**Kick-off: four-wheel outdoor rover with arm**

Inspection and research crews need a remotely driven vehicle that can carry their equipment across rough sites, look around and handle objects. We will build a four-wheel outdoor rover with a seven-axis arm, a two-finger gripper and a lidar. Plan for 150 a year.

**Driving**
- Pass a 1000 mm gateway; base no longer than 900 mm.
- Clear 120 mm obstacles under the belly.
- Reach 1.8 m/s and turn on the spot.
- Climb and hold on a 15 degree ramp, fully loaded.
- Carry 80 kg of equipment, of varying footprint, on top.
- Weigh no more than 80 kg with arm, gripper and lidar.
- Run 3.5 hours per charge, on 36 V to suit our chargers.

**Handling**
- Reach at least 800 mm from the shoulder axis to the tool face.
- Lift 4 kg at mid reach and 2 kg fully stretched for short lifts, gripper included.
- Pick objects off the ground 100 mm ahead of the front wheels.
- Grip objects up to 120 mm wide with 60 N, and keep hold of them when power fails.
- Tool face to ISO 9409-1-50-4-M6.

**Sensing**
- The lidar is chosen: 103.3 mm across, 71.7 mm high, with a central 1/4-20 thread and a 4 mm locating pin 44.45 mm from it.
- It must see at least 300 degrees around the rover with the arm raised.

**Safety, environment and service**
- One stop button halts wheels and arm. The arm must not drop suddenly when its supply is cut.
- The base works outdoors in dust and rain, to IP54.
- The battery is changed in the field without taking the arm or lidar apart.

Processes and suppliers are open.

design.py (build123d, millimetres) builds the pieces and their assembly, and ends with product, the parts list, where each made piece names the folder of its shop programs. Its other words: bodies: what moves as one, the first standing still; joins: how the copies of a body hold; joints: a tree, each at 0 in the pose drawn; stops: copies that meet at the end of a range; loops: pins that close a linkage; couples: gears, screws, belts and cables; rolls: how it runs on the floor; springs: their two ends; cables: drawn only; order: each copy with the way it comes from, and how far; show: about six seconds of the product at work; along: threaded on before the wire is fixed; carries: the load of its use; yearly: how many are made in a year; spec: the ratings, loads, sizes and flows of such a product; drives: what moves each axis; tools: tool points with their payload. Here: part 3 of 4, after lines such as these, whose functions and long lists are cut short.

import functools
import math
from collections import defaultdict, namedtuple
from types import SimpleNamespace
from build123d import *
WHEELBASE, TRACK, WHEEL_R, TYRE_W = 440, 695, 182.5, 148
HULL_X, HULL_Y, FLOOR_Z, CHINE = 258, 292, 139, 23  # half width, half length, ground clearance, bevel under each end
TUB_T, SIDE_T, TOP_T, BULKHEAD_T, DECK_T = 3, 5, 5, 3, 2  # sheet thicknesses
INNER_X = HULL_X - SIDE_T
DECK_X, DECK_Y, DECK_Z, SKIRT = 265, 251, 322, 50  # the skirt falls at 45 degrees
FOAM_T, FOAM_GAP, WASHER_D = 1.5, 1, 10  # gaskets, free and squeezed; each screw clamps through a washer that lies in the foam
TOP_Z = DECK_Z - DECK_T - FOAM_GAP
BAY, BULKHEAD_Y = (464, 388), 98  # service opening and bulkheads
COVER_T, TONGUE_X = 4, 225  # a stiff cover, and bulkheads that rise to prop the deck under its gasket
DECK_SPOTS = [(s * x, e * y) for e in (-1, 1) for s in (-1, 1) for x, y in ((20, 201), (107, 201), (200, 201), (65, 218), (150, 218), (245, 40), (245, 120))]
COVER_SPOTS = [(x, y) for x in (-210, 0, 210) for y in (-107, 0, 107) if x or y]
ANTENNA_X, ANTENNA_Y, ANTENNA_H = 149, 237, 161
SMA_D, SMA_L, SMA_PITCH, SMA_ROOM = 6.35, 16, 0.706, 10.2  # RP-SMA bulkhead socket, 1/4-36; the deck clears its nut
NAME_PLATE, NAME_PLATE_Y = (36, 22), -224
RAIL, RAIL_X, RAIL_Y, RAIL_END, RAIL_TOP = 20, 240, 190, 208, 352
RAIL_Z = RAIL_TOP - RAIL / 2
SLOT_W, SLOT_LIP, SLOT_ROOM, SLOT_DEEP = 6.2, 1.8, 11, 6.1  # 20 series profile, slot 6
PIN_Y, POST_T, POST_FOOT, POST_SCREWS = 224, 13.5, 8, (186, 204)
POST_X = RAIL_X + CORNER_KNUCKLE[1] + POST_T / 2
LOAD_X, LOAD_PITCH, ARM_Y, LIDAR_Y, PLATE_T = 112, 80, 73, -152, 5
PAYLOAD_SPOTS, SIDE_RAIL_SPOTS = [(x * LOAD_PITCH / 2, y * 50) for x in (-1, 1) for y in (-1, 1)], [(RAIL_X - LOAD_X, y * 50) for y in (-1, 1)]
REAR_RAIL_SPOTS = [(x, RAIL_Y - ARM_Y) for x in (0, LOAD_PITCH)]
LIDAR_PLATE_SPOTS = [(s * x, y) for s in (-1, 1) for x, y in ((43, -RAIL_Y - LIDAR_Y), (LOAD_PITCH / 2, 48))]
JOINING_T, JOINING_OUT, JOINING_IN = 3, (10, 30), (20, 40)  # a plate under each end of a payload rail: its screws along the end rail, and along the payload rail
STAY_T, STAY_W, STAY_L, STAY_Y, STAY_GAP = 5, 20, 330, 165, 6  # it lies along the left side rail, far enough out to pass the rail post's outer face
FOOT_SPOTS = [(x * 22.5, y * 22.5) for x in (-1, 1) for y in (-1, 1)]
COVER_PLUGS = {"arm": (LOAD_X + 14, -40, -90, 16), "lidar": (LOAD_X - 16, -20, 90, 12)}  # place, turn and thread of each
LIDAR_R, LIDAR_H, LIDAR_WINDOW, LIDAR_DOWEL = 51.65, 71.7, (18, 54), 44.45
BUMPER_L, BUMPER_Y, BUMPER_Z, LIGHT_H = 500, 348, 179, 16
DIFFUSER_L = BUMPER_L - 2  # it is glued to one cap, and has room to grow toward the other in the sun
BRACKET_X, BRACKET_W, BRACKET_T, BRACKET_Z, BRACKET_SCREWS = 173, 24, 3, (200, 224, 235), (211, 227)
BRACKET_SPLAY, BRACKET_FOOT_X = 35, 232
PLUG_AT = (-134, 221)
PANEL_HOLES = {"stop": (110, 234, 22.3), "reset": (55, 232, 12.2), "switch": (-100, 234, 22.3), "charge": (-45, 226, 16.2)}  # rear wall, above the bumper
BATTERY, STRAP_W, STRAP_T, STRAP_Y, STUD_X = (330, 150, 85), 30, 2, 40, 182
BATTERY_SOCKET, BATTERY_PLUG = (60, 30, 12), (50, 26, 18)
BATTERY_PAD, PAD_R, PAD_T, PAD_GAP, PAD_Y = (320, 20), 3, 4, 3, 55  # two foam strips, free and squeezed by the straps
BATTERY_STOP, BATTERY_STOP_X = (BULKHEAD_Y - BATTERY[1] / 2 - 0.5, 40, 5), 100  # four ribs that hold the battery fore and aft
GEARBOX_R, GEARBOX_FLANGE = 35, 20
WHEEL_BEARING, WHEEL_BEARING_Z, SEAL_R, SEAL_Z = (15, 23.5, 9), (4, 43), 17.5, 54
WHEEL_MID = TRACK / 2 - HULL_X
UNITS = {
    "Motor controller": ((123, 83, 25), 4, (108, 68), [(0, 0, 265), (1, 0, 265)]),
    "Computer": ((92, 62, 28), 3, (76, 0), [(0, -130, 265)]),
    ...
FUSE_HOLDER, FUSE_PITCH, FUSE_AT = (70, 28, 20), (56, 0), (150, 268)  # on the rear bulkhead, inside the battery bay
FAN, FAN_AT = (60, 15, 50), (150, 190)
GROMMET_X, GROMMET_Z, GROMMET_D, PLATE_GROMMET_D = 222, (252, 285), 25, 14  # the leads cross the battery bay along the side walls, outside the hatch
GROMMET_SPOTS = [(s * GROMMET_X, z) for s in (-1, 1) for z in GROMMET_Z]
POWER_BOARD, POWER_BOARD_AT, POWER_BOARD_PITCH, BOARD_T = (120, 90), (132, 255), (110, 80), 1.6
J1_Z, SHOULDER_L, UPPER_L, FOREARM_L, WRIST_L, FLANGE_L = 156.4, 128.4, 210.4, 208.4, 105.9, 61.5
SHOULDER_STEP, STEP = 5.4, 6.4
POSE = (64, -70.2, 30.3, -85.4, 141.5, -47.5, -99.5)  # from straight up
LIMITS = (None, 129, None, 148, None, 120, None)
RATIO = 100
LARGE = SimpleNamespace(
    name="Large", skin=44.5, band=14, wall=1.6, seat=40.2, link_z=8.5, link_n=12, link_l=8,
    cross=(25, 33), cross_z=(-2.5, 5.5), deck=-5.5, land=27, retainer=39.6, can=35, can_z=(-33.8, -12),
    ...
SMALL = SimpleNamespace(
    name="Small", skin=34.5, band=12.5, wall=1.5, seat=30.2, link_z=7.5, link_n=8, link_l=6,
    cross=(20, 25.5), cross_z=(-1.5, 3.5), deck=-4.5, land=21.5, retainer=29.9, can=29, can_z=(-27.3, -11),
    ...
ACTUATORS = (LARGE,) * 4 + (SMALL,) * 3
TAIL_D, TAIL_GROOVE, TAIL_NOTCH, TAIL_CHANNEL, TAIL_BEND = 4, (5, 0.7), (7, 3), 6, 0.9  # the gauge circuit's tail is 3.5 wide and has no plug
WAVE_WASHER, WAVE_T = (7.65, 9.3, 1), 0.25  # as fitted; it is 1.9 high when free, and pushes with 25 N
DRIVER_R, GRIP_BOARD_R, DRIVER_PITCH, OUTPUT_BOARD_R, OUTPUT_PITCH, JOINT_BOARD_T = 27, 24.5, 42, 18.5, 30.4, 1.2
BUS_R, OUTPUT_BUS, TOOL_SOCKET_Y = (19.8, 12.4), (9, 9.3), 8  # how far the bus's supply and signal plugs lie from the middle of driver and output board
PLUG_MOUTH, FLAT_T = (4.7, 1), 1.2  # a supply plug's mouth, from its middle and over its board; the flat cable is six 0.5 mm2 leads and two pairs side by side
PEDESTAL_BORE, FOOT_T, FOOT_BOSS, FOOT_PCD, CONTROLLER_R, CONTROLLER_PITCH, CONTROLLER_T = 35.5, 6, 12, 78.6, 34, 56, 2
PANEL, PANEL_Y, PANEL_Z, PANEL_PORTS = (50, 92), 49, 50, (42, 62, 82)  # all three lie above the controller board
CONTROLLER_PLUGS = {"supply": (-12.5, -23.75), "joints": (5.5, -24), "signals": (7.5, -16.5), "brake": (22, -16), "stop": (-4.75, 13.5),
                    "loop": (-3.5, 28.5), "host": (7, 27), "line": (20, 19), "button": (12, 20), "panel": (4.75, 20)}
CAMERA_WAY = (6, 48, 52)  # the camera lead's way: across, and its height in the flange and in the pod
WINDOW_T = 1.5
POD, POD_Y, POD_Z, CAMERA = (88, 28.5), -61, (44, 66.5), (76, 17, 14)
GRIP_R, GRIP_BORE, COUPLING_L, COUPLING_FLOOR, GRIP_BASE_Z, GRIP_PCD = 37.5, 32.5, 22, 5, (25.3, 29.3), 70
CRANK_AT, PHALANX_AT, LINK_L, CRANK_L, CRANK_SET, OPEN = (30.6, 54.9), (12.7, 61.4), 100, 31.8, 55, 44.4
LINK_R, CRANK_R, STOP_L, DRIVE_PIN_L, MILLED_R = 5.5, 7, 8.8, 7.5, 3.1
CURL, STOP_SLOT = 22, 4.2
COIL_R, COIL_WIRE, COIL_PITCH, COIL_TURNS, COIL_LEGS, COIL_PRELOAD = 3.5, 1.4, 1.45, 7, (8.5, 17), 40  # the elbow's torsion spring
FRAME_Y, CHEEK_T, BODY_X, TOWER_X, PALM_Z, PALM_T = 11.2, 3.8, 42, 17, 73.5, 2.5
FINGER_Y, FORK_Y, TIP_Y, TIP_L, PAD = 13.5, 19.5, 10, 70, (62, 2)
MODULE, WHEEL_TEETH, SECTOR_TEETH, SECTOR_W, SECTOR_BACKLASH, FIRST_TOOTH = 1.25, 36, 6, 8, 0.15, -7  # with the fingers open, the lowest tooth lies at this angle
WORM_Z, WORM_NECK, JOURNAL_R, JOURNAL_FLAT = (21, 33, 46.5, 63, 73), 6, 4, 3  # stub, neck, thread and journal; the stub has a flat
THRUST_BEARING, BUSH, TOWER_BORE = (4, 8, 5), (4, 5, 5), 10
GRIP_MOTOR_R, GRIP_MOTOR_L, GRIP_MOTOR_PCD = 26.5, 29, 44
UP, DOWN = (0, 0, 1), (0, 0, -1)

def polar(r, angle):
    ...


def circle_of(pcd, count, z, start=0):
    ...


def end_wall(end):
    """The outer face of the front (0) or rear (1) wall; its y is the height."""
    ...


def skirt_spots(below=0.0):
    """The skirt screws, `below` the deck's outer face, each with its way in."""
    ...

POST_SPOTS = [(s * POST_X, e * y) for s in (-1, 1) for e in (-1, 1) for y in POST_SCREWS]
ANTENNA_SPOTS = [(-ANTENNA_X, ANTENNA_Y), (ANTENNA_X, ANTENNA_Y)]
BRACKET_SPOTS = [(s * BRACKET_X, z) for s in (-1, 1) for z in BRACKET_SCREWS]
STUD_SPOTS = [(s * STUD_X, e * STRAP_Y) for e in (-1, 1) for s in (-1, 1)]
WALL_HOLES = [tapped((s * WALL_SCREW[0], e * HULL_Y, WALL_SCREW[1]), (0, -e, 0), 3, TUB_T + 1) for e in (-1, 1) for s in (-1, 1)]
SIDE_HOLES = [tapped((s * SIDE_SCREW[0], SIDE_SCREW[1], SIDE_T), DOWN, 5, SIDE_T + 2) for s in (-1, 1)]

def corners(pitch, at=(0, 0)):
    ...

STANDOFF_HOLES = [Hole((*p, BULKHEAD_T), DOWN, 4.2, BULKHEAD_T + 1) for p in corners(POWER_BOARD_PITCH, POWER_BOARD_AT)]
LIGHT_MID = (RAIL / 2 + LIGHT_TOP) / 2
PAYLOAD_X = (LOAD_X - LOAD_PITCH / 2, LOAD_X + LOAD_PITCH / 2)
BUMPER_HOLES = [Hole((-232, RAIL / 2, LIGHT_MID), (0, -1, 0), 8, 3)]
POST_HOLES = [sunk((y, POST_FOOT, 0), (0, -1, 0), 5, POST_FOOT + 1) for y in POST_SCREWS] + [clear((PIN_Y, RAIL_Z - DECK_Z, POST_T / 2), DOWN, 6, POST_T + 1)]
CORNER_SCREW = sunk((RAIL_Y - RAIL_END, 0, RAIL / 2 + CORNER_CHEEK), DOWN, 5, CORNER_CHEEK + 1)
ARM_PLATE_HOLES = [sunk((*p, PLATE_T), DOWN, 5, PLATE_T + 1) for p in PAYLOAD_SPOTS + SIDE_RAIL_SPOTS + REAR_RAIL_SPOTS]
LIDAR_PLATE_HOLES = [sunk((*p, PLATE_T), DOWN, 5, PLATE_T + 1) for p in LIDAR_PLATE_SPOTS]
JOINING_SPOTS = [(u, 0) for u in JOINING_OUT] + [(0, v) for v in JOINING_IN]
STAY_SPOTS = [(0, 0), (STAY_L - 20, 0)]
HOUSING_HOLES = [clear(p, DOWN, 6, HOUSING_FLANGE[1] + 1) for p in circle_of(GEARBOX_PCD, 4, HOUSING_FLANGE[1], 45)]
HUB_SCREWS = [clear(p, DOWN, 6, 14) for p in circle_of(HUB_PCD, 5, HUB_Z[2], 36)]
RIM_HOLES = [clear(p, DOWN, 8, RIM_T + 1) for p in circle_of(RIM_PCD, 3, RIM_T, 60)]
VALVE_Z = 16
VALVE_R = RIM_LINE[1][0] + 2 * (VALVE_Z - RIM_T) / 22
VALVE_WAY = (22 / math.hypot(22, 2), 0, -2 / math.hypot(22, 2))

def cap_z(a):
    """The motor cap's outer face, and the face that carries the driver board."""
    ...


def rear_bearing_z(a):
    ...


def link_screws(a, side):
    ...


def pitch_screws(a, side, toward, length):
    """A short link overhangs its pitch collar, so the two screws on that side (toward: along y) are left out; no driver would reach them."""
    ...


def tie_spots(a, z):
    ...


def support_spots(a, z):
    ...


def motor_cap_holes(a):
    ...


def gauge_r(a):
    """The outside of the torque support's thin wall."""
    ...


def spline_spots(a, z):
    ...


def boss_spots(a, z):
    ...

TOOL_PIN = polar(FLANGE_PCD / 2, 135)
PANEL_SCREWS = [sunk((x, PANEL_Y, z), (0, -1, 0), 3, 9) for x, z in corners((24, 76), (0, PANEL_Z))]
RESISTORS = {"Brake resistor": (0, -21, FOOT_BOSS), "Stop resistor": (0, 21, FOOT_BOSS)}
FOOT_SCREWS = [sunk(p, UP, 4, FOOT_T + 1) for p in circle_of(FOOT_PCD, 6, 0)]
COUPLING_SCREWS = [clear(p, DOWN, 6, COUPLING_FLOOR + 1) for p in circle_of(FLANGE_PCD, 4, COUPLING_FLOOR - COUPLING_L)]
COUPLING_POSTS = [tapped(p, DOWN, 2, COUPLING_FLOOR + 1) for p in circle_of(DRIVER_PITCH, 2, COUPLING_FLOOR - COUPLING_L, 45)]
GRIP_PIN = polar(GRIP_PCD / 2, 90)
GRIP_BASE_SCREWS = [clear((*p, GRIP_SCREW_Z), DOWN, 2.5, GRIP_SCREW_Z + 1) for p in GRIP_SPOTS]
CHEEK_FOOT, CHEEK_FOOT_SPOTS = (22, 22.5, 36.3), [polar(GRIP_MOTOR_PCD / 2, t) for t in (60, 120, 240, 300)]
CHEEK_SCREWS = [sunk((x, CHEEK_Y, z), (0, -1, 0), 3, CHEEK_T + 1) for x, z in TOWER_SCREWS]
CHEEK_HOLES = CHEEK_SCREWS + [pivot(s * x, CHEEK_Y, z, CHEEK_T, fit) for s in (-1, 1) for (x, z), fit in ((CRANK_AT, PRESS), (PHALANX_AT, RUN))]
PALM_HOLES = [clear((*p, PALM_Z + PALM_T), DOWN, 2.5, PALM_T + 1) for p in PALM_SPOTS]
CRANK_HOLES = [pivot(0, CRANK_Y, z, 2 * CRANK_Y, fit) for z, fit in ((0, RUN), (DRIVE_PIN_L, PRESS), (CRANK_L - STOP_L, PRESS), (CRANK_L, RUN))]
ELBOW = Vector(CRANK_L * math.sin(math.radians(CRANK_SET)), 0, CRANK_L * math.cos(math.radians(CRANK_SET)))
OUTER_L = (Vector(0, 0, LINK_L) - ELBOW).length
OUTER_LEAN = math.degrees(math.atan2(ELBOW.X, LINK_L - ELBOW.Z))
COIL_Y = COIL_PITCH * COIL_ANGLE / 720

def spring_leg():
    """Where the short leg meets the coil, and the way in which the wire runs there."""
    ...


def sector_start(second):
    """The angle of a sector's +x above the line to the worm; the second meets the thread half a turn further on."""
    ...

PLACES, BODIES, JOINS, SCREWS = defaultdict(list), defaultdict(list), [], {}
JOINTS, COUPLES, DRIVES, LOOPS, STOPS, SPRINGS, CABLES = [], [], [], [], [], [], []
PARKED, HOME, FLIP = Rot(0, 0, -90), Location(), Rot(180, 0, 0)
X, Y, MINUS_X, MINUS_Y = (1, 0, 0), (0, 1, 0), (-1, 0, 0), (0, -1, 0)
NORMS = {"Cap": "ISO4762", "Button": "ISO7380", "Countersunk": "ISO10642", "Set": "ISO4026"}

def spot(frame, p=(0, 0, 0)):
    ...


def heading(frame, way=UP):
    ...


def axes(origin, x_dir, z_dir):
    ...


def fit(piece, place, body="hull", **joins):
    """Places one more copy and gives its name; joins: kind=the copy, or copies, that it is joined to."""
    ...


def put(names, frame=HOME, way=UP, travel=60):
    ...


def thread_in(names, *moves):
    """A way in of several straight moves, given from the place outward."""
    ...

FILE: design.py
def first(names):
    return [{"put": [names] if isinstance(names, str) else list(names)}]


def group(name, steps, frame=HOME, way=UP, travel=60):
    return [{"group": name, "steps": steps}, *put("@" + name, frame, way, travel)]


def fasten(kind, m, length, frame, holes, body="hull", black=False):
    """A screw in each hole, given as its mouth and its way in; those that come one way go in together."""
    piece, ways = f"{'Black ' + kind.lower() if black else kind} screw M{m}x{length}", defaultdict(list)
    SCREWS[piece] = {"bought": f"{NORMS[kind]} M{m}x{length}", "finish": "blackened steel" if black else "stainless steel"}
    for h in holes:
        below = max(h.sink / 2 - 1.12 * m, 0) if kind == "Countersunk" else 0
        out = -Vector(h[1])
        ways[tuple(out)].append(fit(piece, frame * Plane(Vector(h[0]) - out * below, z_dir=out).location, body))
    return [step for way, names in ways.items() for step in put(names, frame, way, length + 2)]


def down_at(spots, z, way=DOWN):
    return [((p[0], p[1], z), way) for p in spots]


def hinge(name, on, moves, frame, way=UP, **more):
    JOINTS.append({"name": name, "type": "hinge", "on": on, "moves": moves, "at": spot(frame), "axis": heading(frame, way), **more})


def bearing(name, place, fixed, turning, shaft, **seat):
    return [fit(f"{name} outer ring", place, fixed, **seat), fit(f"{name} inner ring", place, turning, press=shaft)]


def bulkhead_frame(end):
    return Rot(0, 0, 180 * end) * Pos(0, -BULKHEAD_Y, 0) * Rot(90, 0, 0)


def wall_part(piece, nut, end, at):
    frame = end_wall(end) * Pos(*at, 0)
    return put(fit(piece, frame), frame, UP, 50) + thread_in(fit(nut, frame * Pos(0, 0, -TUB_T) * FLIP), (0, (1 - 2 * end) * 130, 0), (0, 0, 150))


def build_hull():
    tub = fit("Hull tub", HOME)
    steps = first(tub) + put([fit("Clinch stud", Pos(*p, FLOOR_Z), press=tub) for p in STUD_SPOTS], way=DOWN, travel=17)  # their flush heads are left undrawn
    for end in (0, 1):
        steps += thread_in([fit("Clinch nut", end_wall(end) * Pos(*p, -TUB_T) * FLIP, press=tub) for p in BRACKET_SPOTS], (0, (1 - 2 * end) * 12, 0), (0, 0, 90))
    sides = [Rot(0, 0, turn) * axes((INNER_X, 0, 0), Y, X) for turn in (0, 180)]
    walls = [fit("Side wall", frame, weld=tub) for frame in sides]  # TIG seams
    heads = [fit(name, bulkhead_frame(end), weld=[tub, *walls]) for end, name in enumerate(("Front bulkhead", "Rear bulkhead"))]
    ribs = [fit("Battery stop", axes((x - e * BATTERY_STOP[2] / 2, -e * BULKHEAD_Y, FLOOR_Z + TUB_T), (0, e, 0), (e, 0, 0)), weld=[tub, head])
            for e, head in zip((1, -1), heads) for x in (-BATTERY_STOP_X, BATTERY_STOP_X)]
    top = fit("Hull top", HOME, weld=[tub, *walls])
    steps += put(walls[0], sides[0]) + put(walls[1], sides[1]) + put(heads, travel=200) + put(ribs, travel=200) + put(top, travel=80)
    steps += thread_in([fit("Antenna socket", Pos(*p, TOP_Z - TOP_T)) for p in ANTENNA_SPOTS], (0, 0, -SMA_L - 2), (0, -80, 0), (0, 0, 60))
    steps += put([fit("Antenna nut", Pos(*p, TOP_Z)) for p in ANTENNA_SPOTS], travel=SMA_L)
    steps += thread_in([fit("Clinch standoff", bulkhead_frame(1) * Pos(*h.at[:2], 0), press=heads[1]) for h in STANDOFF_HOLES], (0, -14, 0), (0, 0, 130))
    for side in sides:
        steps += fasten("Button", 5, 6, side, SIDE_HOLES)  # they only blank their threads
    steps += fasten("Button", 3, 6, HOME, WALL_HOLES, black=True)  # and so do these, half under the deck's lip
    for piece, (x, z, d) in zip(("Stop button", "Reset button", "Main switch", "Charge socket"), PANEL_HOLES.values()):
        steps += wall_part(piece, f"Panel nut M{d:.0f}", 1, (x, z))
    return steps + wall_part("Socket", "Panel nut M12", 0, PLUG_AT) + wall_part("Socket", "Panel nut M12", 1, PLUG_AT), tub, heads, top


WHEELS = {f"{end} {side} wheel": Pos(s * HULL_X, e * WHEELBASE / 2, WHEEL_R) * Rot(0, 90 * s, 0) for end, e in (("front", -1), ("rear", 1)) for side, s in (("left", 1), ("right", -1))}

def build_wheel_drive(body, frame):
    s, e = (math.copysign(1, v) for v in tuple(frame.position)[:2])
    motor = [fit("Gear motor case", frame), fit("Gear motor shaft", frame, body)]
    housing, axle = fit("Bearing housing", frame), fit("Axle", frame, body)
    steps = thread_in(motor, (-44 * s, 0, 0), (0, -68 * e, 0), (0, 0, 88), (-22 * s, 0, 0), (0, 0, 112)) + put(fit("Key", frame, body, press=motor[1]), frame, X, 10)
    inner, outer = (bearing("Wheel bearing", frame * Pos(0, 0, z), "hull", body, axle, press=housing) for z in WHEEL_BEARING_Z)
    parts = first(housing) + put(inner, frame, DOWN, 20) + put(outer, frame, UP, 25) + put(fit("Shaft seal", frame * Pos(0, 0, SEAL_Z), press=housing), frame, UP, 12) + put(axle, frame, UP, 70)
    parts += put(fit("Circlip", frame * Pos(0, 0, WHEEL_BEARING_Z[0] - 1.5), body, snap=axle), frame, DOWN, 8)
    steps += group(f"{body} bearings", parts, frame, UP, 45) + fasten("Cap", 6, 20, frame, HOUSING_HOLES, black=True)  # the flange lies on liquid sealant, which is left undrawn
    steps += put(fit("Hub", frame, body), frame, UP, 10) + fasten("Cap", 6, 20, frame, HUB_SCREWS, body)
    hinge(body, "hull", body, frame, (0, 0, s))
    DRIVES.append({"joint": body, "by": motor, "rated": 34.5, "peak": 60, "speed": 630, "brake": True})
    return steps


def build_wheel(body, frame):
    middle = frame * Pos(0, 0, WHEEL_MID)
    outside = middle * Rot(0, 0, 240)
    outer = fit("Outer rim half", outside, body)
    inner = fit("Inner rim half", middle * FLIP, body, weld=outer)  # one airtight seam round the well, which takes the tyre's pressure off the discs and the wheel screws
    seat = outside * Plane((VALVE_R, 0, VALVE_Z), z_dir=VALVE_WAY).location
    parts = first(outer) + put(inner, frame, DOWN, 20) + put(fit("Valve", seat, body, snap=outer), seat, UP, 25)
    parts += [{"put": [fit("Tyre", middle, body, press=[inner, outer])], "in_place": "opened"}]  # its beads are levered over the flange
    return group(body, parts, frame, UP, 110) + fasten("Cap", 8, 16, middle, RIM_HOLES, body)


BATTERY_TOP = Pos(0, 0, FLOOR_Z + TUB_T + PAD_GAP + BATTERY[2] + BATTERY_SOCKET[2])


def build_electrics(tub, heads):
    steps = []
    for end in (0, 1):
        steps += put([fit("Grommet", bulkhead_frame(end) * Pos(*p, 0), snap=heads[end]) for p in GROMMET_SPOTS], bulkhead_frame(end), UP, 8)
    mounts = [(name, m, pitch, place) for name, (size, m, pitch, places) in UNITS.items() for place in places] + [("Fan", 4, (FAN[2], FAN[2]), (0, *FAN_AT))]
    for name, m, pitch, (end, *at) in sorted(mounts, key=lambda unit: unit[3][2]):
        frame = bulkhead_frame(end) * Pos(*at, BULKHEAD_T)
        steps += thread_in(fit(name, frame), (0, (2 * end - 1) * 14, 0), (0, 0, 200)) + fasten("Cap", m, 8, frame, down_at(corners(pitch), -BULKHEAD_T, UP))
    frame = bulkhead_frame(1) * Pos(*FUSE_AT, 0) * Rot(0, 180, 0)
    steps += put(fit("Fuse holder", frame), travel=100) + fasten("Cap", 4, 8, frame, down_at(corners(FUSE_PITCH), -BULKHEAD_T, UP))
    frame = bulkhead_frame(1) * Pos(*POWER_BOARD_AT, 10)
    steps += thread_in(fit("Power board", frame), (0, 5, 0), (0, 0, 130)) + fasten("Cap", 3, 6, frame, down_at(corners(POWER_BOARD_PITCH), BOARD_T))
    floor = FLOOR_Z + TUB_T
    steps += put([fit("Battery pad", Pos(0, y, floor), glue=tub) for y in (-PAD_Y, PAD_Y)], travel=200) + put(fit("Battery", Pos(0, 0, floor + PAD_GAP)), travel=200)
    steps += put([fit("Battery strap", Pos(0, y, floor)) for y in (-STRAP_Y, STRAP_Y)], travel=200)
    steps += put([fit("Lock nut M5", Pos(*p, floor + STRAP_T)) for p in STUD_SPOTS], travel=12)
    return steps + put(fit("Battery plug", BATTERY_TOP, press="Battery-1"), travel=15)  # plugged in and latched


def washers(seats):
    """A washer on each seat, given as its middle and the screw's way in."""
    ways = defaultdict(list)
    for at, way in seats:
        ways[tuple(-Vector(way))].append(fit("Washer", Plane(at, z_dir=-Vector(way)).location))
    return [step for way, names in ways.items() for step in put(names, HOME, way, 5)]


def plug_frame(name):
    x, y, turn, m = COVER_PLUGS[name]
    return Pos(x, y, DECK_Z + FOAM_GAP + COVER_T) * Rot(0, 0, turn)


def build_deck(top):
    steps = put(fit("Deck gasket", Pos(0, 0, TOP_Z), glue=top))
    steps += put([fit("Skirt gasket", Rot(0, 0, turn) * Pos(0, -DECK_Y, DECK_Z) * Rot(45, 0, 0) * Pos(0, 0, -DECK_T - FOAM_GAP), glue=top) for turn in (0, 180)])
    steps += washers(down_at(DECK_SPOTS + POST_SPOTS, TOP_Z) + skirt_spots(DECK_T + FOAM_GAP))
    deck = fit("Deck", HOME)
    steps += group("deck", first(deck) + put([fit("Clinch nut", Pos(*p, DECK_Z - DECK_T) * FLIP, press=deck) for p in COVER_SPOTS], way=DOWN, travel=5), travel=100)
    steps += fasten("Cap", 5, 8, HOME, down_at(DECK_SPOTS, DECK_Z) + skirt_spots())
    steps += put(fit("Name plate", Pos(0, NAME_PLATE_Y, DECK_Z), glue=deck)) + put([fit("Antenna", Pos(*p, DECK_Z)) for p in ANTENNA_SPOTS], travel=15)
    z = DECK_Z + FOAM_GAP
    sockets = [fit("Arm socket", plug_frame("arm")), fit("Cover socket", plug_frame("lidar"))]
    cover = first(fit("Cover", Pos(0, 0, z))) + put(sockets, travel=16) + put([fit(f"Panel nut M{m}", Pos(x, y, z) * FLIP) for x, y, turn, m in COVER_PLUGS.values()], way=DOWN, travel=12)
    steps += put(fit("Cover gasket", Pos(0, 0, DECK_Z), glue=deck)) + washers(down_at(COVER_SPOTS, DECK_Z))
    return steps + group("cover", cover) + fasten("Cap", 5, 12, HOME, down_at(COVER_SPOTS, z + COVER_T))


def build_bumper(end):
    turn = Rot(0, 0, 180 * end)
    frame = turn * Pos(0, -BUMPER_Y, BUMPER_Z)
    bar, diffuser = fit("Bumper", frame), fit("Diffuser", frame * Pos((BUMPER_L - DIFFUSER_L) / 2, 0, 0))
    eye = frame * axes(BUMPER_HOLES[0].at, X, Y) * Pos(0, 0, -2)
    parts = first(bar) + put(fit("Small grommet", eye, snap=bar), eye, UP, 6) + put(fit("Light strip", frame, glue=bar), frame, X, BUMPER_L) + put(diffuser, frame, X, BUMPER_L + 5)
    for s in (-1, 1):
        parts += put(fit("Light cap", frame * axes((s * BUMPER_L / 2, 0, LIGHT_MID), Y, (s, 0, 0)), glue=[bar, diffuser] if s > 0 else bar), frame, (s, 0, 0), 10)
        parts += put(fit("Slot nut", frame * axes((s * BRACKET_FOOT_X, RAIL / 2 - SLOT_LIP, 0), X, Y)), frame, (s, 0, 0), 30)
        parts += put(fit("Left bumper bracket" if s > 0 else "Right bumper bracket", turn * Pos(s * BRACKET_X, 0, 0)), frame, Y, 10)
    parts += fasten("Button", 5, 8, frame, [((s * BRACKET_FOOT_X, RAIL / 2 + BRACKET_T, 0), MINUS_Y) for s in (-1, 1)])
    steps = group(f"bumper {end + 1}", parts, frame, MINUS_Y) + fasten("Cap", 5, 12, end_wall(end), down_at(BRACKET_SPOTS, BRACKET_T))
    return steps + put(fit("Angled plug", end_wall(end) * Pos(*PLUG_AT, 0), press=f"Socket-{end + 1}"), end_wall(end), UP, 12)  # plugged in and held by its coupling nut


ARM_FOOT, LIDAR_FOOT = Pos(LOAD_X, ARM_Y, RAIL_TOP + PLATE_T), Pos(LOAD_X, LIDAR_Y, RAIL_TOP + PLATE_T)


def build_rails():
    steps, signs = [], [(s, e) for s in (-1, 1) for e in (-1, 1)]
    for s, e in signs:
        post = axes((s * POST_X, 0, DECK_Z), (0, e, 0), (e, 0, 0))
        steps += put(fit("Rail post", post)) + fasten("Countersunk", 5, 16, post, POST_HOLES[:2])
    nut_z, seat = RAIL_TOP - SLOT_LIP, RAIL_Y + RAIL / 2 - SLOT_DEEP
    lengthwise = [(x, ARM_Y + y) for x, y in PAYLOAD_SPOTS] + [(x, LIDAR_Y + y) for x, y in LIDAR_PLATE_SPOTS if y > 0]
    under = RAIL_TOP - RAIL
    joined = lambda s, e, u, v: (LOAD_X + s * (LOAD_PITCH / 2 + u), e * (RAIL_Y - v))
    low_nut = lambda p, turn=0: fit("Slot nut", Pos(*p, under + SLOT_LIP) * Rot(0, 0, turn) * FLIP)
    end_nuts = lambda e: put([low_nut(joined(s, e, u, 0)) for s in (-1, 1) for u in JOINING_OUT], way=X, travel=200)
    parts = first(fit("End rail", Pos(0, -RAIL_Y, RAIL_Z))) + put([fit("Slot nut", Pos(LOAD_X + x, LIDAR_Y + y, nut_z)) for x, y in LIDAR_PLATE_SPOTS if y < 0], way=X, travel=175) + end_nuts(-1)
    parts += put([fit("Payload rail", Pos(x, 0, RAIL_Z) * Rot(0, 0, 90)) for x in PAYLOAD_X], way=Y) + fasten("Cap", 5, 30, HOME, [((x, -seat, RAIL_Z), Y) for x in PAYLOAD_X], black=True)
    parts += put([fit("Slot nut", Pos(LOAD_X + x, y, nut_z) * Rot(0, 0, 90)) for x, y in lengthwise], way=Y, travel=300)
    parts += put([low_nut(joined(s, e, 0, v), 90) for s, e in signs for v in JOINING_IN], way=Y, travel=360)
    parts += put(fit("End rail", Pos(0, RAIL_Y, RAIL_Z) * FLIP), way=Y) + fasten("Cap", 5, 30, HOME, [((x, seat, RAIL_Z), MINUS_Y) for x in PAYLOAD_X], black=True)
    parts += put([fit("Slot nut", Pos(LOAD_X + x, ARM_Y + y, nut_z)) for x, y in REAR_RAIL_SPOTS], way=X, travel=175) + end_nuts(1)
    parts += put([fit("Joining plate", axes((*joined(s, e, 0, 0), under - JOINING_T * (s != e)), (s, 0, 0), (0, 0, -s * e))) for s, e in signs], way=DOWN, travel=10)
    parts += fasten("Cap", 5, 8, HOME, down_at([joined(s, e, *p) for s, e in signs for p in JOINING_SPOTS], under - JOINING_T, UP))
    for s in (-1, 1):
        parts += put(fit("Side rail", Pos(s * RAIL_X, 0, RAIL_Z) * Rot(0, 0, 90)), way=(s, 0, 0))
    parts += put([fit("Slot nut", Pos(LOAD_X + x, ARM_Y + y, nut_z) * Rot(0, 0, 90)) for x, y in SIDE_RAIL_SPOTS], way=Y, travel=300)
    stay = axes((RAIL_X + RAIL / 2 + STAY_GAP, STAY_Y, RAIL_Z), MINUS_Y, X)
    parts += put([fit("Slot nut", stay * Pos(x, y, -STAY_GAP - SLOT_LIP)) for x, y in STAY_SPOTS], way=Y, travel=360)
    for s, e in signs:
        corner = axes((s * RAIL_X, e * RAIL_END, RAIL_Z), (0, e, 0), (s, 0, 0))
        parts += put(fit("Rail corner", corner), corner) + fasten("Countersunk", 5, 40, corner, [CORNER_SCREW])
    parts += put([fit("Stay spacer", stay * Pos(x, y, -STAY_GAP)) for x, y in STAY_SPOTS], stay, UP, 20) + put(fit("Stay", stay), stay, UP, 30)
    parts += fasten("Cap", 5, 16, stay, down_at(STAY_SPOTS, STAY_T))
    return steps + group("rail frame", parts) + fasten("Cap", 6, 25, HOME, [((s * (POST_X + POST_T / 2), e * PIN_Y, RAIL_Z), (-s, 0, 0)) for s, e in signs])


def build_lidar():
    plate = LIDAR_FOOT * Pos(0, 0, -PLATE_T)
    unit = [fit(f"Lidar {part}", LIDAR_FOOT) for part in ("base", "window", "cap")] + [fit("Lidar rotor", LIDAR_FOOT, "lidar rotor")]
    parts = first(fit("Lidar plate", plate)) + put(unit, travel=10) + put(fit("Lidar screw", plate * FLIP), way=DOWN, travel=12)
    hinge("lidar", "hull", "lidar rotor", LIDAR_FOOT)
    DRIVES.append({"joint": "lidar", "by": [unit[0], unit[3]], "rated": 0.02, "peak": 0.05, "speed": 3600})
    return group("lidar", parts) + fasten("Countersunk", 5, 10, plate, LIDAR_PLATE_HOLES, black=True) + put(fit("Hybrid plug", plug_frame("lidar"), press="Cover socket-1"), travel=12)


def build_pedestal():
    frame, plate = ARM_FOOT, ARM_FOOT * Pos(0, 0, -PLATE_T)
    posts = circle_of(CONTROLLER_PITCH, 2, FOOT_BOSS)
    foot = first(fit("Pedestal foot", frame)) + put([fit(name, frame * Pos(*p)) for name, p in RESISTORS.items()], travel=6)
    foot += fasten("Cap", 3, 8, frame, down_at(RESISTORS.values(), FOOT_BOSS + 3.2))
    foot += put([fit("Spacer M3", frame * Pos(*p)) for p in posts], travel=6) + put(fit("Controller board", frame * Pos(0, 0, FOOT_BOSS + 10)))
    foot += fasten("Cap", 3, 6, frame, down_at(posts, FOOT_BOSS + 10 + CONTROLLER_T))
    panel = first(fit("Connector panel", frame))
    for z, piece in zip(PANEL_PORTS, ("Socket", "Socket", "Arm switch")):
        face = frame * axes((0, PANEL_Y, z), X, Y)
        panel += put(fit(piece, face), face, UP, 20) + put(fit("Panel nut M12", face * Pos(0, 0, -4) * FLIP), face, DOWN, 20)
    parts = first(fit("Pedestal", frame)) + group("connector panel", panel, way=Y, travel=30) + fasten("Countersunk", 3, 10, frame, PANEL_SCREWS)
    parts += group("pedestal foot", foot, way=DOWN, travel=40) + fasten("Countersunk", 4, 12, frame, FOOT_SCREWS)
    seat = fit("Arm plate", plate)
    parts += group("arm plate", first(seat) + put(fit("Plate grommet", plate, snap=seat), travel=8), way=DOWN) + fasten("Cap", 6, 16, plate, down_at(FOOT_SPOTS, 0, UP))
    return group("pedestal", parts) + fasten("Countersunk", 5, 10, plate, ARM_PLATE_HOLES, black=True) + put(fit("Arm plug", plug_frame("arm"), press="Arm socket-1"), travel=12)


def cable(d, finish, *stops):
    """stops: (body, frame, place, way)"""
    CABLES.append({"d": d, "finish": finish, "through": [[body, spot(frame, p), heading(frame, way)] for body, frame, p, way in stops]})


def back(stops):
    """The same way, from its other end."""
    return [(body, frame, p, tuple(-v for v in way)) for body, frame, p, way in stops[::-1]]


def driver_plug(a, body, frame, angle):
    """Where the leads leave a supply plug of the driver board, and turn away from the board."""
    r, z, out = BUS_R[0] + PLUG_MOUTH[0], cap_z(a)[1] - JOINT_BOARD_T - PLUG_MOUTH[1], polar(1, angle)
    return [(body, frame, (*polar(r, angle), z), (*out, 0)), (body, frame, (*polar(r + 0.5, angle), z - 3.5), (-out[0], -out[1], -0.6))]


def output_plug(a, body, out, s):
    """The same on the output board, toward s along y."""
    y, z = OUTPUT_BUS[0] + PLUG_MOUTH[0], a.end + JOINT_BOARD_T + PLUG_MOUTH[1]
    return [(body, out, (0, s * y, z), (0, s, 0)), (body, out, (0, s * (y + 0.5), z + 3), (0, -s, 0.2))]


def build_actuator(a, joint, frame, angle, limit, fixed, moving):
    """The steps that build one actuator aside and push it into the link before it; and the frame of its output."""
    out, rotor, size = frame * Rot(0, 0, angle), f"{joint} rotor", a.name
    post = cap_z(a)[1]
    housing, cap, shaft = fit(f"{size} motor housing", frame, fixed), fit(f"{size} motor cap", frame, fixed), fit(f"{size} rotor shaft", frame, rotor)
    stator, magnets = fit(f"{size} stator", frame, fixed, glue=housing), fit(f"{size} rotor", frame, rotor, glue=shaft)
    steps = first(housing) + put(fit(f"{size} joint seal", frame * Pos(0, 0, a.deck + 1.5), fixed), frame, UP, 32) + put(fit(f"{size} retainer", out, moving), frame, UP, 32)
    steps += put(fit(f"{size} bearing shim", frame, fixed), frame, UP, 15)
    ring, support = fit(f"{size} output ring", out, moving), fit(f"{size} torque support", frame, fixed)
    cross = [fit(f"{size} cross roller outer ring", out, moving, press=ring), fit(f"{size} cross roller inner ring", frame, fixed, press=housing)]
    steps += group(f"{joint} output ring", first(ring) + put(cross, frame, DOWN, 10) + put(fit(f"{size} joint encoder ring", out, moving, glue=ring), frame, UP, 8), frame, UP, 30)
    gauges = [{"put": [fit(f"{size} gauge circuit", frame, fixed, glue=support)], "in_place": "wound"}]
    steps += group(f"{joint} torque support", first(support) + gauges, frame, UP, 22)
    steps += fasten("Cap", 3, 6, frame, down_at(support_spots(a, 0), a.floor), fixed, black=True)
    # The gauge circuit's tail drops straight into the empty can, is pushed out along its channel and is potted there; only then does the motor go in.
    spindle = first(shaft) + put(magnets, frame, DOWN, 30) + put(bearing("Rotor bearing", frame * Pos(0, 0, a.front_bearing), fixed, rotor, shaft, glue=housing), frame, UP, 30)
    spindle += put(bearing("Rotor bearing", frame * Pos(0, 0, rear_bearing_z(a)), fixed, rotor, shaft), frame, DOWN, 15)
    lid = first(cap) + put(fit("Wave washer", frame * Pos(0, 0, rear_bearing_z(a) - WAVE_WASHER[2]), fixed), frame, UP, 8)  # a dab of grease keeps it in the cap
    steps += put(stator, frame, DOWN, 27) + group(f"{joint} rotor", spindle, frame, DOWN, 64) + group(f"{joint} cap", lid, frame, DOWN, 15) + fasten("Cap", a.cap_m, 6, frame, motor_cap_holes(a)[:3], fixed)
    steps += put(fit("Lead sleeve", frame * Pos(0, -a.lead, post), fixed, glue=cap), frame, DOWN, 9)  # crimped leads pass one by one, and are then clicked into their plug
    steps += put(fit("Motor encoder ring", frame * Pos(0, 0, post + 0.8), rotor, glue=shaft), frame, DOWN, 6)
    spline, wave, flex = fit(f"{size} circular spline", frame, fixed), fit(f"{size} wave generator", frame, rotor, press=shaft), fit(f"{size} flexspline", out, moving)
    steps += put(spline, frame, UP, 12) + fasten("Cap", 3, 12 if a is LARGE else 10, frame, down_at(spline_spots(a, 0), a.spline_z[1]), fixed, black=True) + put(wave, frame, UP, 16)
    steps += put(fit(f"{size} rotor circlip", frame * Pos(0, 0, a.spline_z[1]), rotor, snap=shaft), frame, UP, 5)
    cup = fit(f"{size} output cup", out, moving)
    steps += group(f"{joint} output cup", first(cup) + put(flex, frame, DOWN, 40) + fasten("Cap", 4, 8, out, down_at(boss_spots(a, 0), a.face - a.boss[2], UP), moving, black=True), frame, UP, 20)
    steps += fasten("Cap", a.tie_m, a.tie_l, out, down_at(tie_spots(a, 0), a.tie_z), moving, black=True)
    board = fit("Driver board", frame * Pos(0, 0, post) * FLIP, fixed)
    steps += put(board, frame, DOWN, 6) + fasten("Cap", 2, 6, frame, down_at(circle_of(DRIVER_PITCH, 2, 0), post - JOINT_BOARD_T, UP), fixed)
    steps += put([fit(f"{size} slip ring case", frame, fixed, glue=board), fit(f"{size} slip ring rotor", out, moving, glue=cup)], frame, DOWN, a.end - post + 4)  # low-strength retainer, so that it can be changed
    steps += put(fit("Tool board" if moving == "hand" else "Output board", out * Pos(0, 0, a.end), moving), frame, UP, 6)
    steps += fasten("Cap", 2, 4, out, down_at(circle_of(OUTPUT_PITCH, 2, 0), a.end + JOINT_BOARD_T), moving)
    hinge(joint, fixed, moving, frame, **({"range": [-limit - angle, limit - angle]} if limit else {}))
    hinge(rotor, fixed, rotor, frame)
    COUPLES.append({"follows": rotor, "drive": joint, "ratio": -RATIO, "between": [wave, flex], "unit": True})
    DRIVES.append({"joint": joint, "by": [stator, magnets], "rated": a.rated, "peak": a.peak, "speed": a.speed})
    cable(2.6, "red plastic", (fixed, frame, (0, -a.lead, a.stack[0] - a.winding), DOWN), (fixed, frame, (0, -a.lead, post - 1), DOWN), (fixed, frame, (11, -17, post - 3.2), (1, 0.6, 0)))  # motor phases
    under, over, wall, skirt = a.cross_z[1] + TAIL_GROOVE[1] / 2, a.web + 0.5, gauge_r(a), a.can + 0.5
    tail = [((0, wall + 0.3, a.floor + 1.2), DOWN), ((0, wall + 0.6, under + TAIL_BEND), DOWN), ((0, wall + 0.6 - TAIL_BEND, under), MINUS_Y), ((0, a.way + 1.5, under), MINUS_Y),
            ((0, a.way, under - 1.5), DOWN), ((0, a.way, over + 2), DOWN), ((0, a.way + 2, over), Y), ((0, skirt - 2, over), Y), ((0, skirt, over - 2), DOWN),
            ((0, skirt, post + 1), DOWN), ((0, DRIVER_R - 2, post - 2.2), MINUS_Y)]
    cable(0.3, "#c8781e plastic", *[(fixed, frame, *stop) for stop in tail])  # gauge circuit's tail; silicone fills its hole and its channel
    # The slip ring's supply leads lie side by side, and so do its signal leads; each group is drawn as one
    cable(FLAT_T, "red plastic", (fixed, frame, (0, 1, post - 2.4), DOWN), (fixed, frame, (*polar(10, 110), post - 7), (-0.6, 1, 0)), *back(driver_plug(a, fixed, frame, 135)))
    cable(FLAT_T, "grey plastic", (fixed, frame, (-1, 0, post - 2.4), DOWN), (fixed, frame, (*polar(7, 150), post - 8), (-1, 1, 0)), (fixed, frame, (*polar(BUS_R[1], 135), post - 5), UP))
    cable(FLAT_T, "red plastic", (moving, out, (0, -0.8, a.end), UP), (moving, out, (0, -5, a.end + 5), MINUS_Y), *back(output_plug(a, moving, out, -1)))
    cable(FLAT_T, "grey plastic", (moving, out, (0.8, 0.5, a.end), UP), (moving, out, (5, 0, a.end + 7), X), (moving, out, (OUTPUT_BUS[1], 0, a.end + 5), DOWN))
    return group(f"{joint} actuator", steps, frame, UP, 45), out


ARM_JOINTS = ("base", "shoulder", "upper arm roll", "elbow", "forearm roll", "wrist pitch", "tool roll")
ARM_BODIES = ("hull", "shoulder link", "upper arm 1", "upper arm 2", "forearm", "wrist 1", "wrist 2", "hand")
LINKS = [("Shoulder shell", SHOULDER_L, SHOULDER_STEP), ("Upper arm shell", UPPER_L, STEP), ("Upper arm shell", UPPER_L, STEP), ("Forearm shell", FOREARM_L, STEP), ("Wrist shell", WRIST_L, 0), ("Wrist shell", WRIST_L, 0)]
BAND_TURNS = (330, 195, 315, 150, 240, 180, 285)  # where each band's slit lies
# The flat cable's way through each link, from the board in its barrel to the board at its roll joint: y, z, and the way there.
FLAT_WAYS = [[(44, 42, 0, 1), (26, 71, -1, 0.4)],
             [(51, 33, -0.2, 1), (38, 70, -0.3, 1), (26, 120, -0.2, 1)],
             [(42, 42, 0, 1), (33, 86, -0.2, 1), (24, 125, -0.2, 1)],
             [(52, 33, -0.2, 1), (39, 70, -0.3, 1), (24, 120, -0.3, 1)],
             [(34, 36, -0.3, 1), (20, 57, -1, 0.8)],
             [(40.5, 25, -0.3, 1), (27, 50, -0.6, 1)]]


FOLD_AT, FOLD_X = (0, 1, 1, 1, 0, 0), 22  # after this point it lies in a fold, long enough to plug the next actuator outside the link


def flat_way(k):
    stops = [((0, y, z), (0, dy, dz)) for y, z, dy, dz in FLAT_WAYS[k]]
    a, b = (Vector(p) for p, way in stops[FOLD_AT[k]:FOLD_AT[k] + 2])
    fold = [(tuple(a + (b - a) * f + (x * FOLD_X, 0, 0)), tuple(b - a) if x else MINUS_X) for f, x in ((0.3, 1), (0.5, 0), (0.7, -1))]
    return stops[:FOLD_AT[k] + 1] + fold + stops[FOLD_AT[k] + 1:]


def build_arm():
    steps, frame, length = [], ARM_FOOT * Pos(0, 0, J1_Z), J1_Z
    for k, (a, joint, angle, limit) in enumerate(zip(ACTUATORS, ARM_JOINTS, POSE, LIMITS)):
        body, pitch = ARM_BODIES[k + 1], k % 2
        more, out = build_actuator(a, joint, frame, -angle if pitch else angle, limit, ARM_BODIES[k], body)
        more += fasten("Countersunk", 3, a.link_l, frame, pitch_screws(a, -1, -1, length) if pitch else link_screws(a, -1), ARM_BODIES[k])
        if k == 6:
            piece, place = "Tool flange", out
        else:
            piece, length, step = LINKS[k]
            start = out * Rot(-90, 0, 0) if pitch else out
            end = start * Pos(0, -step, length)
            place, frame = (start * Rot(0, 0, 180), end) if pitch else (end * Rot(0, 180, 0), end * Rot(90, 0, 0))
            ends = output_plug(a, body, out, 1)[:1], driver_plug(ACTUATORS[k + 1], body, frame, 225)[:1]
            cable(FLAT_T, "white plastic", *ends[1 - pitch], *[(body, place, *stop) for stop in flat_way(k)], *back(ends[pitch]))
        shell = fit(piece, place, body)
        steps += more + put(shell, out, UP, 55) + fasten("Countersunk", 3, a.link_l, out, pitch_screws(a, 1, 1, length) if pitch else link_screws(a, 1), body)
        steps += [{"put": [fit(f"{a.name} band", out * Rot(0, 0, BAND_TURNS[k]), body, snap=shell)], "in_place": "opened"}]
    pod = fit("Camera shell", out, body, glue=shell)
    steps += put(pod, out, UP, 55) + put(fit("Camera", out, body, glue=pod), out, UP, 25) + put(fit("Camera window", out * Pos(0, 0, POD_Z[1] - WINDOW_T), body, glue=pod), out, UP, 5)
    return steps, out * Pos(0, 0, FLANGE_L)


def pin(d, length, frame, x, z, body, press, y=0):
    """A dowel along y with its middle there; it goes in from that side."""
    name = fit(f"Dowel {d}x{length}", frame * Pos(x, y + length / 2, z) * Rot(90, 0, 0), body, press=press)
    return put(name, frame, MINUS_Y if y < 0 else Y, length + 2)


def build_finger(second, frame, core, cheeks, worm):
    """A five-bar linkage: its spring holds the pad parallel until an object stops the inner phalanx, and then the tip curls round it.
    Gives the steps that come before the palm, and those after it."""
    name, side, hand = ("grip", "second finger")[second], frame * Rot(0, 0, 180 * second), "hand"
    finger, curl, phalanx, tip = (f"{name} {part}" for part in ("crank", "curl", "phalanx", "tip"))
    root, knuckle = (side * Pos(x, 0, z) * Rot(0, OPEN, 0) for x, z in (CRANK_AT, PHALANX_AT))
    arm, bar = root * Rot(0, CRANK_SET, 0), root * Pos(ELBOW) * Rot(0, -OUTER_LEAN, 0)
    end = knuckle * Pos(0, 0, LINK_L) * Rot(0, -OPEN, 0)
    crank = fit("Crank", arm, finger)
    sector = fit(("First sector", "Second sector")[second], side * axes((CRANK_AT[0], 0, CRANK_AT[1]), MINUS_X, Y) * Rot(0, 0, sector_start(second)), finger)
    drive = group(finger, first(crank) + put(sector, arm, DOWN, 25) + pin(4, 20, arm, 0, DRIVE_PIN_L, finger, crank), side, X, 45) + pin(4, 30, root, 0, 0, hand, cheeks)
    spring, outer = fit("Finger spring", bar, finger), fit("Outer link", bar, curl)
    steps = put(spring, bar, UP, 20) + put(outer, bar, UP, 30) + pin(4, 28, bar, 0, 0, curl, outer)
    stop = pin(4, 28, arm, 0, CRANK_L - STOP_L, finger, crank)
    inner, nail = fit("Inner phalanx", knuckle, phalanx), fit("Fingertip", end, tip)
    steps += stop + put(inner, knuckle, UP, 35)
    for y in (7 - FORK_Y, FORK_Y - 7):
        steps += pin(4, 14, knuckle, 0, 0, hand, core, y)
    steps += put(nail, end, UP, 25) + pin(4, 28, end, 0, 0, phalanx, inner) + pin(4, 28, bar, 0, OUTER_L, curl, outer)
    steps += put(fit("Finger pad", end * axes((PAD[1] - PHALANX_AT[0], 0, TIP_L - PAD[0] / 2), UP, MINUS_X), tip, glue=nail), end, MINUS_X, 5)
    hinge(name, hand, finger, root, MINUS_Y, **({} if second else {"range": [0, OPEN]}))
    hinge(curl, finger, curl, bar, Y, range=[0, CURL], after={"grip": 25})
    hinge(phalanx, hand, phalanx, knuckle, MINUS_Y)
    hinge(tip, phalanx, tip, end, MINUS_Y)
    leg, way = spring_leg()
    STOPS.extend({"joint": curl, "at": angle, "between": [outer, *stop[0]["put"]]} for angle in (0, CURL))
    SPRINGS.append({"copy": spring, "from": [finger, spot(bar, leg - way * COIL_LEGS[0])], "to": [curl, spot(bar, (-COIL_R, COIL_Y, COIL_LEGS[1]))]})
    LOOPS.append({"between": [tip, curl], "at": spot(bar, (0, 0, OUTER_L)), "axis": heading(side, Y)})
    COUPLES.append({"follows": name, "drive": "worm", "ratio": 1 / WHEEL_TEETH, "between": [sector, worm]} if second else {"follows": "worm", "drive": name, "ratio": WHEEL_TEETH, "between": [worm, sector]})
    return drive, steps

def build_gripper(tool):
    hand, frame, floor = "hand", tool * Pos(0, 0, COUPLING_L), COUPLING_FLOOR - COUPLING_L
    coupling = fit("Coupling", frame, hand)
    dowels = put(fit("Dowel 6x10", tool * Pos(*TOOL_PIN, -5), hand, press=coupling), frame, DOWN, 8) + put(fit("Dowel 2x8", frame * Pos(*GRIP_PIN, -4), hand, press=coupling), frame, UP, 6)
    steps = group("coupling", first(coupling) + dowels, frame, UP, 10) + fasten("Cap", 6, 12, frame, COUPLING_SCREWS, hand)
    steps += put([fit("Spacer M2", frame * Pos(*h.at), hand) for h in COUPLING_POSTS], frame, UP, 6) + put(fit("Gripper board", frame * Pos(0, 0, floor + 8) * Rot(0, 0, 45), hand), frame, UP, 15)
    steps += fasten("Cap", 2, 4, frame, down_at([h.at for h in COUPLING_POSTS], floor + 8 + JOINT_BOARD_T), hand)

    motor, worm = [fit("Gripper motor case", frame, hand), fit("Gripper motor shaft", frame, "worm")], fit("Worm", frame, "worm")
    core, palm, cheeks = fit("Gripper frame", frame, hand), fit("Palm", frame, hand), []
    tower = first(core)
    for side in (frame, frame * Rot(0, 0, 180)):
        cheeks.append(fit("Gripper cheek", side, hand))
        tower += put(cheeks[-1], side, Y, 10) + fasten("Countersunk", 3, 10, side, CHEEK_SCREWS, hand, black=True)
    parts = first(fit("Gripper base", frame, hand)) + put(motor, frame, DOWN, 40) + group("gripper tower", tower, frame, UP, 10)
    parts += fasten("Cap", 3, 16, frame, down_at(CHEEK_FOOT_SPOTS, CHEEK_FOOT[2]), hand, black=True) + put(worm, frame, UP, 56)  # packed with molybdenum grease
    thrust = frame * Pos(0, 0, WORM_Z[3])
    parts += put([fit("Thrust bearing housing washer", thrust, hand), fit("Thrust bearing shaft washer", thrust, "worm")], frame, UP, 15)
    parts += put(fit("Worm shim", thrust * Pos(0, 0, THRUST_BEARING[2]), hand), frame, UP, 10)
    hinge("worm", hand, "worm", frame)
    cranks, links = (sum(both, []) for both in zip(*[build_finger(second, frame, core, cheeks, worm) for second in (0, 1)]))
    parts += cranks + group("palm", first(palm) + put(fit("Bush", frame * Pos(0, 0, PALM_Z - BUSH[2]), hand, press=palm), frame, DOWN, 8), frame, UP, 16)
    parts += fasten("Button", 2.5, 8, frame, PALM_HOLES, hand) + links
    # For both fingers: 70 N and 125 N on each pad, from 1.3 and 2.3 N m at the motor through 36 to 1 at 30%. A tooth then bears 83 and 147 MPa at its root.
    DRIVES.append({"joint": "grip", "by": motor, "rated": 14, "peak": 25, "speed": 43})
    board, rear = floor + 10.5, GRIP_BASE_Z[0] - GRIP_MOTOR_L
    # The gripper's lead is plugged into the tool board through the coupling's bore, and passes round the rim of the gripper board.
    for s, finish in ((-1, "red plastic"), (1, "black plastic")):  # 24 V and ground, each twisted with one line of the bus
        cable(2, finish, (hand, tool, (1.1 * s, TOOL_SOCKET_Y, SMALL.end + 8 - FLANGE_L), UP), (hand, frame, (*polar(8, 125 - 8 * s), floor + 1), (-0.5, 0.3, 1)),
              (hand, frame, (*polar(20, 135 - 3 * s), floor + 4), (-1, 1, 0)), (hand, frame, (*polar(GRIP_BOARD_R + 3.3 + 1.1 * s, 155), floor + 8), (-0.4, -1, 0.6)), (hand, frame, (-22, -1.1 * s, board), X))
    cable(2.6, "black rubber", (hand, frame, (0, 22, board), Y), (hand, frame, (0, GRIP_MOTOR_R + 2, rear + 1), UP), (hand, frame, (0, GRIP_MOTOR_R, rear + 7), (0, -1, 1)))  # motor phases
    cable(1.5, "grey plastic", (hand, frame, (0, -23, board), MINUS_Y), (hand, frame, (0, -GRIP_MOTOR_R - 2, rear + 1), UP), (hand, frame, (0, -GRIP_MOTOR_R, rear + 7), (0, 1, 1)))  # Hall sensors
    cable(2, "white plastic", (hand, tool, (-OUTPUT_BUS[1], 0, SMALL.end + 5 - FLANGE_L), (0, -1, 0.8)), (hand, tool, (0, -SMALL.seat, CAMERA_WAY[1] - FLANGE_L), (0, -1, 0.15)),
          (hand, tool, (0, POD_Y + CAMERA[1] / 2, CAMERA_WAY[2] - FLANGE_L), (0, -1, 0.15)))  # camera
    return steps + group("gripper", parts, frame, UP, 20) + fasten("Cap", 2.5, 25, frame, GRIP_BASE_SCREWS, hand, black=True)


def build_harness():
    def port(name, dx=0, k=0):
        """A terminal on a unit's face: its bay and its place there."""
        if name == "Power board":
            return 1, (POWER_BOARD_AT[0] + dx, POWER_BOARD_AT[1] + 35 * k, 20)
        (w, h, d), m, pitch, places = UNITS[name]
        return places[k][0], (places[k][1] + dx, places[k][2] + h / 4, BULKHEAD_T + d)

    def bow(end, a, b, depth):
        frame = bulkhead_frame(end)
        way = Vector(b[0] - a[0], b[1] - a[1])
        tops = [45 / way.length, 1 - 45 / way.length] if way.length > 120 else [0.5]
        return [("hull", frame, a, UP), *[("hull", frame, (a[0] + f * way.X, a[1] + f * way.Y, depth), tuple(way)) for f in tops], ("hull", frame, b, DOWN)]

    def eye(end, side, level, dx, dz):
        """A place in the lower (0) or upper (1) grommet on that side."""
        return (side * GROMMET_X + dx) * (1 - 2 * end), GROMMET_Z[level] + dz, BULKHEAD_T / 2

    def inward(terminal, way, depth=64):
        """From a terminal through a grommet into the battery bay."""
        return bow(terminal[0], terminal[1], eye(terminal[0], *way), depth)

    def out_of(end, p, way):
        return "hull", bulkhead_frame(end), p, way

    def to_wall(end, a, x, z, length):
        """From a place on a bulkhead, over the wheel motors, to a part in the end wall."""
        aside = max(-40, min(0.3 * (x - a[0]), 40))
        across = [out_of(end, (x - aside, max(z, 234) + 6, 92), (aside / 40, 0, 0.4))] * (abs(x - a[0]) > 150)
        return [out_of(end, a, UP), out_of(end, (a[0] + aside, max(a[1], 232) + 6, 72), (aside / 30, 0.4 * (a[1] < 232), 0.6)), *across,
                out_of(end, (x, max(z, 234) + 3, 127), (0, -0.1, 1)), ("hull", end_wall(end), (x, z, -length), UP)]

    black, red, grey = "black rubber", "red plastic", "grey plastic"
    minus, switch = port("Motor controller", 24, 1), PANEL_HOLES["switch"][:2]
    yellow, relay = "yellow plastic", lambda dx: port("Safety relay", dx)
    for d, finish, a, b, depth in ((6, red, port("Contactor", 12), port("Motor controller", -24, 1), 70),
                                   (7, red, port("Contactor", -12), port("Branch breakers", -14), 76), (3, red, port("Branch breakers", -5), port("Power board", -5, -1), 64),
                                   (7, red, port("Contactor", 12), port("Branch breakers", 5), 62), (4, red, port("Branch breakers", 14), port("Arm converter", -30), 52),
                                   (4, black, minus, port("Arm converter", -18), 60), (3, black, minus, port("Power board", 0, -1), 56),
                                   (3, red, port("Power board", -40, 1), port("Router", 30), 70), (2, black, port("Power board", -45, -1), port("Contactor"), 62),
                                   (2, yellow, port("Power board", 30, -1), relay(18), 42), (2, red, port("Power board", 15, -1), relay(6), 42),
                                   (2, yellow, relay(-30), port("Contactor", 4), 56), (2, yellow, relay(-18), port("Motor controller", 12, 1), 50),
                                   (3, red, port("Power board", 40, 1), port("Lidar interface", 18), 74), (4, grey, port("Router", -30), port("Lidar interface", -18), 68),
                                   (2, black, port("Computer", 24), port("Inertial unit"), 60), (3, grey, port("Computer", 12), port("Motor controller", -12), 52)):
        cable(d, finish, *bow(a[0], a[1], b[1], depth))
    for d, finish, a, b, way in ((6, red, port("Contactor", 12), port("Motor controller", 24), (1, 0, 4, 0)), (6, black, minus, port("Motor controller", -24), (1, 0, -4, 0)),
                                 (3, grey, port("Motor controller", -12, 1), port("Motor controller", 12), (1, 1, 4, 4)), (4, grey, port("Router", 18), port("Computer", -24), (1, 1, -3, 4)),
                                 (3, red, port("Power board", 20, 1), port("Computer", -12), (-1, 1, 4, 4)), (2, yellow, relay(-6), port("Computer", -30), (-1, 1, 0, 0))):
        cable(d, finish, *inward(a, way, 66), *back(inward(b, way, 62)))
    fuse = [out_of(1, (FUSE_AT[0] + s * 28, FUSE_AT[1], 6 - FUSE_HOLDER[2]), UP) for s in (-1, 1)]
    # The battery's three leads share one plug, and are laid aside with it when the battery is changed.
    plug = lambda y: ("hull", BATTERY_TOP, (-BATTERY_PLUG[0] / 2, y, BATTERY_PLUG[2] / 2), X)
    cable(7, red, *back([plug(8)]), ("hull", HOME, (-100, 24, 260), (-1, 0.8, 0.2)), fuse[0])
    cable(7, black, *inward(minus, (-1, 0, -4, -2), 66), ("hull", HOME, (-195, 15, 250), (1, -0.8, 0)), plug(-8))
    cable(4, black, *back(to_wall(1, eye(1, -1, 0, 0, 5), *PANEL_HOLES["charge"][:2], 14)), ("hull", HOME, (-192, 24, 258), (1, -0.8, 0)), plug(0))
    cable(7, red, *back(fuse[1:]), ("hull", HOME, (-199, 56, 261), (-1, 0, -0.4)), *to_wall(1, eye(1, -1, 0, 4, -2), *switch, 42))
    for d, finish, (end, a), x, z, length in ((7, red, port("Contactor", -12), *switch, 42), (4, yellow, relay(30), *PANEL_HOLES["stop"][:2], 42), (2, yellow, relay(36), *PANEL_HOLES["reset"][:2], 14),
                                              (3, red, port("Power board", -20, 1), *PLUG_AT, 14), (2, grey, port("Computer", 0), *PLUG_AT, 14)):
        cable(d, finish, *to_wall(end, a, x, z, length))
    for d, finish, a, way in ((3, red, port("Power board", -20, 1), (-1, 1, -3, 5)), (2, grey, port("Computer", 0), (-1, 1, 4, -3))):  # to the lights at the far end
        cable(d, finish, *inward(a, way, 56), *to_wall(1 - a[0], eye(1 - a[0], *way), *PLUG_AT, 14))
    for end in (0, 1):
        for s in (-1, 1):  # phases, encoder and brake of each wheel motor
            cable(7, black, out_of(end, port("Motor controller", 44 * s, end)[1], UP), out_of(end, (65 * s, 280, 87), (0.4 * s, -0.3, 1)), out_of(end, (90 * s, WHEEL_R + GEARBOX_R, 122), MINUS_Y))
        wall = end_wall(end)
        cable(5, black, ("hull", wall, (PLUG_AT[0] - 34, PLUG_AT[1], 22.5), MINUS_X), ("hull", wall, (-190, 224, 24), (-1, 0, 0.15)), ("hull", wall, (-222, 211, 30), (-1, -0.7, 0.5)),
              ("hull", wall, (BUMPER_HOLES[0].at[0], BUMPER_Z + LIGHT_MID, BUMPER_Y - HULL_Y - 8), UP))
        bar = Rot(0, 0, 180 * end) * Pos(BUMPER_HOLES[0].at[0], -BUMPER_Y, BUMPER_Z + LIGHT_MID)
        for z, finish in ((1.2, red), (-1.2, black)):  # its four cores, soldered to the light strip, are drawn as two
            cable(1.2, finish, ("hull", bar, (0, 8, z), MINUS_Y), ("hull", bar, (5, 3.5, z), X), ("hull", bar, (11, 7, z), (1, 0.6, 0)))
    cable(2, black, *bow(0, port("Computer", -36)[1], (FAN_AT[0] - 26, FAN_AT[1] + 20, BULKHEAD_T + FAN[1]), 50))
    for s in (-1, 1):
        cable(2.5, black, out_of(1, port("Router", 6 * s)[1], UP), out_of(1, (-70 - 80 * s, 288, 100), (0, 0, 1) if s > 0 else (1, 0, 0.2)), ("hull", HOME, (s * ANTENNA_X, ANTENNA_Y, TOP_Z - TOP_T - 10), UP))

    def to_cover(name, dx, z, e=1):
        """From the left side's rear (1) or front (-1) grommet in a slack loop up to its socket; the loop comes out with the cover, which is laid aside on the left."""
        loop = [((190, 58 * e, z), (-1, -0.3 * e, 0)), ((40, 30 * e, z), (-1, -0.6 * e, 0)), ((40, -30 * e - 15, z), (1, -0.4 * e, 0))]
        return [*[("hull", HOME, *stop) for stop in loop], ("hull", plug_frame(name), (dx, 0, -14), UP)]

    def into_arm(dx, dy=0):
        """Supply, data and stop loop lie in one jacket from the plug to the pedestal."""
        return [("hull", plug_frame("arm"), (-34, dx, 22.5 - dy), MINUS_X), ("hull", ARM_FOOT, (8 + dx, -50, -17 - dy), (-0.2, 1, -0.2)), ("hull", ARM_FOOT, (dx, -19, -23 - dy), Y),
                ("hull", ARM_FOOT, (dx, dy, -PLATE_T - 3), UP), ("hull", ARM_FOOT, (dx, dy, FOOT_BOSS + 10), UP)]

    cable(6, black, *inward(port("Arm converter", 30), (1, 1, 4, -3), 80), *to_cover("arm", 0, 278))
    cable(2, grey, *inward(port("Computer", 36), (1, 1, -3, -3), 58), *to_cover("arm", 4.5, 294, -1))
    cable(2, yellow, *inward(relay(-36), (1, 1, 0, 7), 86), *to_cover("arm", -4.5, 288))
    cable(6, black, *inward(port("Lidar interface"), (1, 1, -3, -3), 72), *to_cover("lidar", 0, 266))
    cable(6, black, ("hull", plug_frame("lidar"), (-34, 0, 22.5), MINUS_X), ("hull", LIDAR_FOOT, (-6, 74, 3), (0.5, -1, 0.6)), ("hull", LIDAR_FOOT, (0, LIDAR_R, 9), MINUS_Y))
    inside = lambda *stops: [("hull", ARM_FOOT, *stop) for stop in stops]
    top = FOOT_BOSS + 10 + CONTROLLER_T
    upright = lambda name: ((*CONTROLLER_PLUGS[name], top + 3.5), DOWN)
    level = lambda name, way: (tuple(Vector(*CONTROLLER_PLUGS[name], top + PLUG_MOUTH[1]) - Vector(way) * PLUG_MOUTH[0]), way)
    x, y = CONTROLLER_PLUGS["supply"]
    cable(6, black, *into_arm(-1.5), *inside(((3, 7, 56), UP), ((-6, -8, 75), (-0.6, -0.8, 0)), ((x, y, 56), DOWN), ((x + 2.5, y, top + 5.5), DOWN)))
    cable(1.2, yellow, *into_arm(1.4, 2.7), *inside(((-2, 14, 54), Y), upright("loop")))
    cable(2, grey, *into_arm(2.6), *inside(((8, 13, 46), Y), upright("host")))
    cable(FLAT_T, "white plastic", *back(inside(((6, -31, top + 8), DOWN), level("joints", Y))), *inside(((4, -28, 80), (-0.3, 0, 1))), *back(driver_plug(LARGE, "hull", ARM_FOOT * Pos(0, 0, J1_Z), 225)[:1]))
    for z, name, finish in zip(PANEL_PORTS, ("panel", "line", "button"), (red, grey, grey)):
        cable(2, finish, *inside(((0, PANEL_Y - 14, z), MINUS_Y), ((*CONTROLLER_PLUGS[name], z - 10), DOWN), upright(name)))
    brake, stop = (Vector(at) + (12, 0, 1.6) for at in RESISTORS.values())
    cable(1.8, red, *inside((brake, X), ((14, -11, FOOT_BOSS + 3), (-1, 1, 0)), ((2, -5, FOOT_BOSS + 10), UP), ((14, -9, FOOT_BOSS + 28), (1, -0.4, 0)), ((28, -15, top + 6), DOWN), level("brake", MINUS_X)))
    cable(1.8, red, *inside((stop, X), ((14, 11, FOOT_BOSS + 3), (-1, -1, 0)), ((-1, 4.8, FOOT_BOSS + 10), UP), ((-3.5, 6, top + 1.5), (-0.5, 1, 0.2)), level("stop", Y)))


ORDER, TUB, BULKHEADS, TOP = build_hull()
for wheel in WHEELS.items():
    ORDER += build_wheel_drive(*wheel)
ORDER += build_electrics(TUB, BULKHEADS) + build_deck(TOP) + build_bumper(0) + build_bumper(1) + build_rails() + build_lidar() + build_pedestal()
ARM_STEPS, TOOL = build_arm()
ORDER += ARM_STEPS + build_gripper(TOOL)
for wheel in WHEELS.items():
    ORDER += build_wheel(*wheel)
build_harness()
PARALLEL = {"grip curl": 0, "second finger curl": 0}  # the springs keep the fingers on their stops


def copies(piece, shape):
    return [place * shape for place in PLACES[piece]]


def made(folder, material, finish, **more):
    return {"folder": folder, "material": material, "finish": finish, **more}
